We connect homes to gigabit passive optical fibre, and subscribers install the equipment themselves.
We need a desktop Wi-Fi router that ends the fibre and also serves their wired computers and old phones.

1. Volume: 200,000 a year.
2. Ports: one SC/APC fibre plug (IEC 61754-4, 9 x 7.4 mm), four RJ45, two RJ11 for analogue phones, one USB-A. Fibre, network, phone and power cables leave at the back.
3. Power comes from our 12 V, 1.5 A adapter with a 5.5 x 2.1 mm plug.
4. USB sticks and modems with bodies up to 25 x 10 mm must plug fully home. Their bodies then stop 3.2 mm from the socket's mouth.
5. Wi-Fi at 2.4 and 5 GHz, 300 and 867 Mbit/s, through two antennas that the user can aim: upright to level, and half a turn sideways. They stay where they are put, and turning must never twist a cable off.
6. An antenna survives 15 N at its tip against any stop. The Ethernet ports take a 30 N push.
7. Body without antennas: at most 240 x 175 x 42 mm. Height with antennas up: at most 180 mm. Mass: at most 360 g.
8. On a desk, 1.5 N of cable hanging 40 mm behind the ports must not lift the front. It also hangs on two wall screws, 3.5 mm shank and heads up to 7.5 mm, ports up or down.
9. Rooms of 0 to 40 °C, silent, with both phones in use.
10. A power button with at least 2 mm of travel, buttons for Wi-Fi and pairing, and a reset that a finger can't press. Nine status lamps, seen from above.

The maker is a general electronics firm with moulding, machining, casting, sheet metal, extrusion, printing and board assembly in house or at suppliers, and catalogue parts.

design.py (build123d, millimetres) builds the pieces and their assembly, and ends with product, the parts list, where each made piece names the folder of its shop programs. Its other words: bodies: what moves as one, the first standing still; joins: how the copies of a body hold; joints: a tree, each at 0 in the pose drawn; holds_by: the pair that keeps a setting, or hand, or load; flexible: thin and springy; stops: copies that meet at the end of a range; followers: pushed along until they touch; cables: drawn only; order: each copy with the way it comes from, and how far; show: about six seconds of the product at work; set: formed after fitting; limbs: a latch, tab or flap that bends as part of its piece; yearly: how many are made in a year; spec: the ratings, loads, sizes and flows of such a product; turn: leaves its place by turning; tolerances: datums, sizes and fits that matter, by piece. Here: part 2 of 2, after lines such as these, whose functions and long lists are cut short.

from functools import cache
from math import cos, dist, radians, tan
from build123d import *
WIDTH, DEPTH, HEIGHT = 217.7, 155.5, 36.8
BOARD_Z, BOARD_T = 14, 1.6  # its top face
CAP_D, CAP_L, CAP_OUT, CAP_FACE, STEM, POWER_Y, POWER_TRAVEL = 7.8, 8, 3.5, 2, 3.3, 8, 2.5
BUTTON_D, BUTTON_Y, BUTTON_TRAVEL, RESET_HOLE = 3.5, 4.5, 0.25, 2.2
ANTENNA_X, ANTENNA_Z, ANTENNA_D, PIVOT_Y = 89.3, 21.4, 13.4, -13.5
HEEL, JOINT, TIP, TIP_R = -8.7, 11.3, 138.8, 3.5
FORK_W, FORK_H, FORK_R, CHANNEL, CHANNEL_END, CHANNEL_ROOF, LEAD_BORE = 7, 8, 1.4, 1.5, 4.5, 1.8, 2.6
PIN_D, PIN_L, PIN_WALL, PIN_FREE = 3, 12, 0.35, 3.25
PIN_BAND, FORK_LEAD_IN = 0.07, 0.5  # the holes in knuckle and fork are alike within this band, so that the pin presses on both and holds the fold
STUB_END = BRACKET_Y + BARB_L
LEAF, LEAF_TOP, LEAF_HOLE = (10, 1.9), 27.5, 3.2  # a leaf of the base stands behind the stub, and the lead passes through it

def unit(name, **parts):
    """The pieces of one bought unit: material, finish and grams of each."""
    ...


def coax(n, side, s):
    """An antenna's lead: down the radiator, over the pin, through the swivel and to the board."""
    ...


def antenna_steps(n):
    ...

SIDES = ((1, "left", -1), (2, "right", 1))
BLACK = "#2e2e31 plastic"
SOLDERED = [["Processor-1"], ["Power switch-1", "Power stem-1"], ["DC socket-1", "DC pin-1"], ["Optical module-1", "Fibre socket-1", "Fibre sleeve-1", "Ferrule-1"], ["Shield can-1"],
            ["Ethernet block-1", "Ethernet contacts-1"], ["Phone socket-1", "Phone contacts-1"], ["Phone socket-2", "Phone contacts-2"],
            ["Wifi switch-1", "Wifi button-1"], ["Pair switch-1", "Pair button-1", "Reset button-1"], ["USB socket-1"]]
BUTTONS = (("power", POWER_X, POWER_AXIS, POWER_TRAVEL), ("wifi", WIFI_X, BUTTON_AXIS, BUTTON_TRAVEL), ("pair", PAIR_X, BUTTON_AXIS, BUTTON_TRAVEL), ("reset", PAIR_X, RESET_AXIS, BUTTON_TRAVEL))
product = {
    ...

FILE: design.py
    "pieces": {
        "Base": {"folder": "base", "material": "PC-ABS", "finish": BLACK},
        "Cover": {"folder": "cover", "material": "PC-ABS", "finish": BLACK, "set": True},
        "Light guide": {"folder": "light_guide", "material": "PC", "finish": "clear"},
        "Label": {"folder": "label", "material": "PET", "finish": "white plastic"},
        "Power cap": {"folder": "power_cap", "material": "ABS", "finish": BLACK},
        "Swivel": {"folder": "swivel", "material": "PA6-GF30", "finish": BLACK},
        "Knuckle": {"folder": "knuckle", "material": "PA6-GF30", "finish": BLACK},
        "Blade": {"folder": "blade", "material": "ABS", "finish": BLACK},
        "Radiator": {"folder": "radiator", "material": "FR4", "finish": "green plastic"},
        "Foam pad": {"folder": "foam_pad", "material": "foam", "finish": "dark grey foam"},
        "Main board": {"folder": "main_board", "material": "FR4", "finish": "green plastic"},
        "Heat sink": {"folder": "heat_sink", "material": "aluminium 6063-T6", "finish": "black anodised aluminium"},
        "Shield can": {"folder": "shield_can", "material": "steel DC01", "finish": "tin"},
        "Screw": {"bought": "TAPPING 2.9x13"},
        "Friction ring": {"bought": "ORING 10x1.5"},
        "Hinge pin": {"bought": "coiled spring pin ISO 8751 3 x 12, light duty", "material": "spring steel", "finish": "blackened steel", "grams": 0.23, "flexible": True},
        **unit("GPON gateway processor with 128 MB of DDR3 in its package, LQFP-176, 2.5 W", Processor=("epoxy", "black plastic", 1.9)),
        **unit("right-angle PCB latching push switch 8.5 x 8.5 with two locating pegs, 50 V 0.5 A", Power_switch=("pa66", "grey plastic", 1.6), Power_stem=("pom", "white plastic", 0.2)),
        **unit("DC power jack for a 5.5 x 2.1 plug, square body, for boards, 24 V 2.5 A", DC_socket=("pbt", "black plastic", 1.4), DC_pin=("brass", "nickel", 0.25)),
        **unit("GPON class B+ two-way optical module with SC/APC socket and solder posts", Fibre_socket=("pbt", "#6fc84a plastic", 3.5), Fibre_sleeve=("pbt", "#0c7a40 plastic", 0.35),
               Ferrule=("zirconia", "grey plastic", 0.1), Optical_module=("stainless steel", "stainless steel", 3)),
        **unit("four-way RJ45 socket for boards, unshielded", Ethernet_block=("pbt", "#e8b040 plastic", 11), Ethernet_contacts=("phosphor bronze", "gold", 0.6)),
        **unit("RJ11 6P2C socket for boards", Phone_socket=("pbt", "#c4c6d2 plastic", 2.2), Phone_contacts=("phosphor bronze", "gold", 0.035)),
        **unit("right-angle tactile switch 4.5 x 4.5 in a tall bracket with solder legs, 1.6 N", Wifi_switch=("pa6", "black plastic", 0.5), Wifi_button=("pom", BLACK, 0.1)),
        **unit("two right-angle tactile switches 4.5 x 4.5 stacked in a bracket with solder legs, 1.6 N", Pair_switch=("pa6", "black plastic", 0.6), Pair_button=("pom", BLACK, 0.1), Reset_button=("pom", "black plastic", 0.05)),
        **unit("USB 2.0 type A socket for boards", USB_socket=("brass", "nickel", 1.8)),
    },
    "bodies": {
        "case": ["Base-1"],
        **{f"{side} swivel": [f"Swivel-{n}"] for n, side, s in SIDES},
        **{f"{side} antenna": [f"Knuckle-{n}", f"Hinge pin-{n}", f"Blade-{n}", f"Radiator-{n}", f"Foam pad-{n}"] for n, side, s in SIDES},
        "power button": ["Power stem-1", "Power cap-1"], "wifi button": ["Wifi button-1"], "pair button": ["Pair button-1"], "reset button": ["Reset button-1"],
    },
    "joins": [  # the heat sink is bonded with thermal glue; label and pads are self-adhesive
        *[[copies[0], "Main board-1", "solder"] for copies in SOLDERED],
        ["Heat sink-1", "Processor-1", "glue"], ["Light guide-1", "Cover-1", "stake"], ["Label-1", "Base-1", "glue"], ["Power cap-1", "Power stem-1", "press"], ["Cover-1", "Base-1", "snap"],
        *[join for n in (1, 2) for join in ([f"Blade-{n}", f"Knuckle-{n}", "snap"], [f"Hinge pin-{n}", f"Knuckle-{n}", "press"], [f"Swivel-{n}", "Base-1", "snap"],
                                            [f"Foam pad-{n}", f"Radiator-{n}", "glue"])],
    ],
    "joints": [
        *[{"name": f"{side} turn", "type": "hinge", "on": "case", "moves": f"{side} swivel", "at": [s * ANTENNA_X, 0, ANTENNA_Z], "axis": [0, s, 0], "range": [-90, 90],
           "holds_by": [f"Friction ring-{n}", f"Swivel-{n}"]} for n, side, s in SIDES],
        *[{"name": f"{side} fold", "type": "hinge", "on": f"{side} swivel", "moves": f"{side} antenna", "at": [s * ANTENNA_X, PIVOT_Y, ANTENNA_Z], "axis": [1, 0, 0], "range": [0, 90],
           "holds_by": [f"Hinge pin-{n}", f"Swivel-{n}"]} for n, side, s in SIDES],
        *[{"name": name, "type": "slide", "on": "case", "moves": f"{name} button", "at": [x, 0, BOARD_Z + z], "axis": [0, 1, 0], "range": [0, travel]} for name, x, z, travel in BUTTONS],
    ],
    "limbs": [{"name": f"{side} detent", "of": "Base-1", "box": [[s * ANTENNA_X - LEAF[0] / 2 - 0.5, STUB_END - 1, 10], [s * ANTENNA_X + LEAF[0] / 2 + 0.5, STUB_END + LEAF[1] + 1, LEAF_TOP + 0.5]],
               "at": [s * ANTENNA_X, STUB_END + LEAF[1] / 2, 8], "axis": [-1, 0, 0], "range": [0, 3.6]} for n, side, s in SIDES],
    "followers": [{"joint": f"{side} detent", "between": [f"{side} detent", f"Swivel-{n}"], "toward": -1} for n, side, s in SIDES],
    "stops": [
        *[{"joint": f"{side} turn", "at": at, "between": [f"Swivel-{n}", "Base-1"]} for n, side, s in SIDES for at in (-90, 90)],
        *[{"joint": f"{side} fold", "at": at, "between": [f"Knuckle-{n}", f"Swivel-{n}"]} for n, side, s in SIDES for at in (0, 90)],
    ],
    "cables": [coax(*side) for side in SIDES],  # threaded and soldered before the blade goes on; their snap plugs are not drawn
    "order": [
        {"group": "board", "steps": [{"put": ["Main board-1"]}, *[{"put": copies, "from": [0, 0, 1], "travel": 20} for copies in SOLDERED],
                                     {"put": ["Heat sink-1"], "from": [0, 0, 1], "travel": 15}]},
        antenna_steps(1), antenna_steps(2),
        {"group": "cover", "steps": [{"put": ["Cover-1"]}, {"put": ["Light guide-1"], "from": [0, 0, -1], "travel": 25}]},
        {"put": ["Base-1"]},
        *[{"put": [f"@antenna {n}"], "turn": {"at": [s * ANTENNA_X, 0, ANTENNA_Z], "axis": [0, s, 0], "angle": -90}, "from": [0, -1, 0], "travel": 26} for n, side, s in SIDES],
        {"put": ["@board"], "turn": {"at": [0, 0, BOARD_Z], "axis": [1, 0, 0], "angle": 1.8}, "path": [[0, 4.5, 0], [0, 0, 30]]},  # tilted into the windows, then lowered onto its pins
        {"put": ["Power cap-1"], "from": [0, -1, 0], "travel": 12},
        {"put": ["@cover"], "from": [0, 0, 1], "travel": 25},
        {"put": [f"Screw-{n}" for n in range(1, 5)], "from": [0, 0, -1], "travel": 25},
        {"put": ["Label-1"], "from": [0, 0, -1], "travel": 5},
    ],
    "show": [
        {"move": {"power": POWER_TRAVEL}, "seconds": 0.4}, {"move": {"power": 1.5}, "seconds": 0.2}, {"light": True, "seconds": 0.6},
        {"move": {"left fold": 90, "right fold": 90}, "seconds": 1.2}, {"move": {"left fold": 0, "right fold": 0}, "seconds": 1.2},
        {"move": {"left turn": 60, "right turn": 60}, "seconds": 1.1}, {"move": {"left turn": 0, "right turn": 0}, "seconds": 1},
        {"move": {"pair": BUTTON_TRAVEL}, "seconds": 0.2}, {"move": {"pair": 0}, "seconds": 0.2},
    ],
    "tolerances": {piece: {"features": [{"at": [s * x, 0, 0], "size": [0, PIN_BAND]} for s in (-1, 1)]} for piece, x in (("Swivel", FORK_W / 4), ("Knuckle", (FORK_W + PIN_L) / 4))},
    "spec": {"volts": 12, "watts": 9, "grams": 280, "size": [WIDTH, None, ANTENNA_Z + TIP],
             "loads": [{"joint": "left fold", "newtons": 15}, {"joint": "left turn", "newtons": 15}, {"on": "Ethernet block-1", "newtons": 30, "way": [0, 1, 0]}]},
}
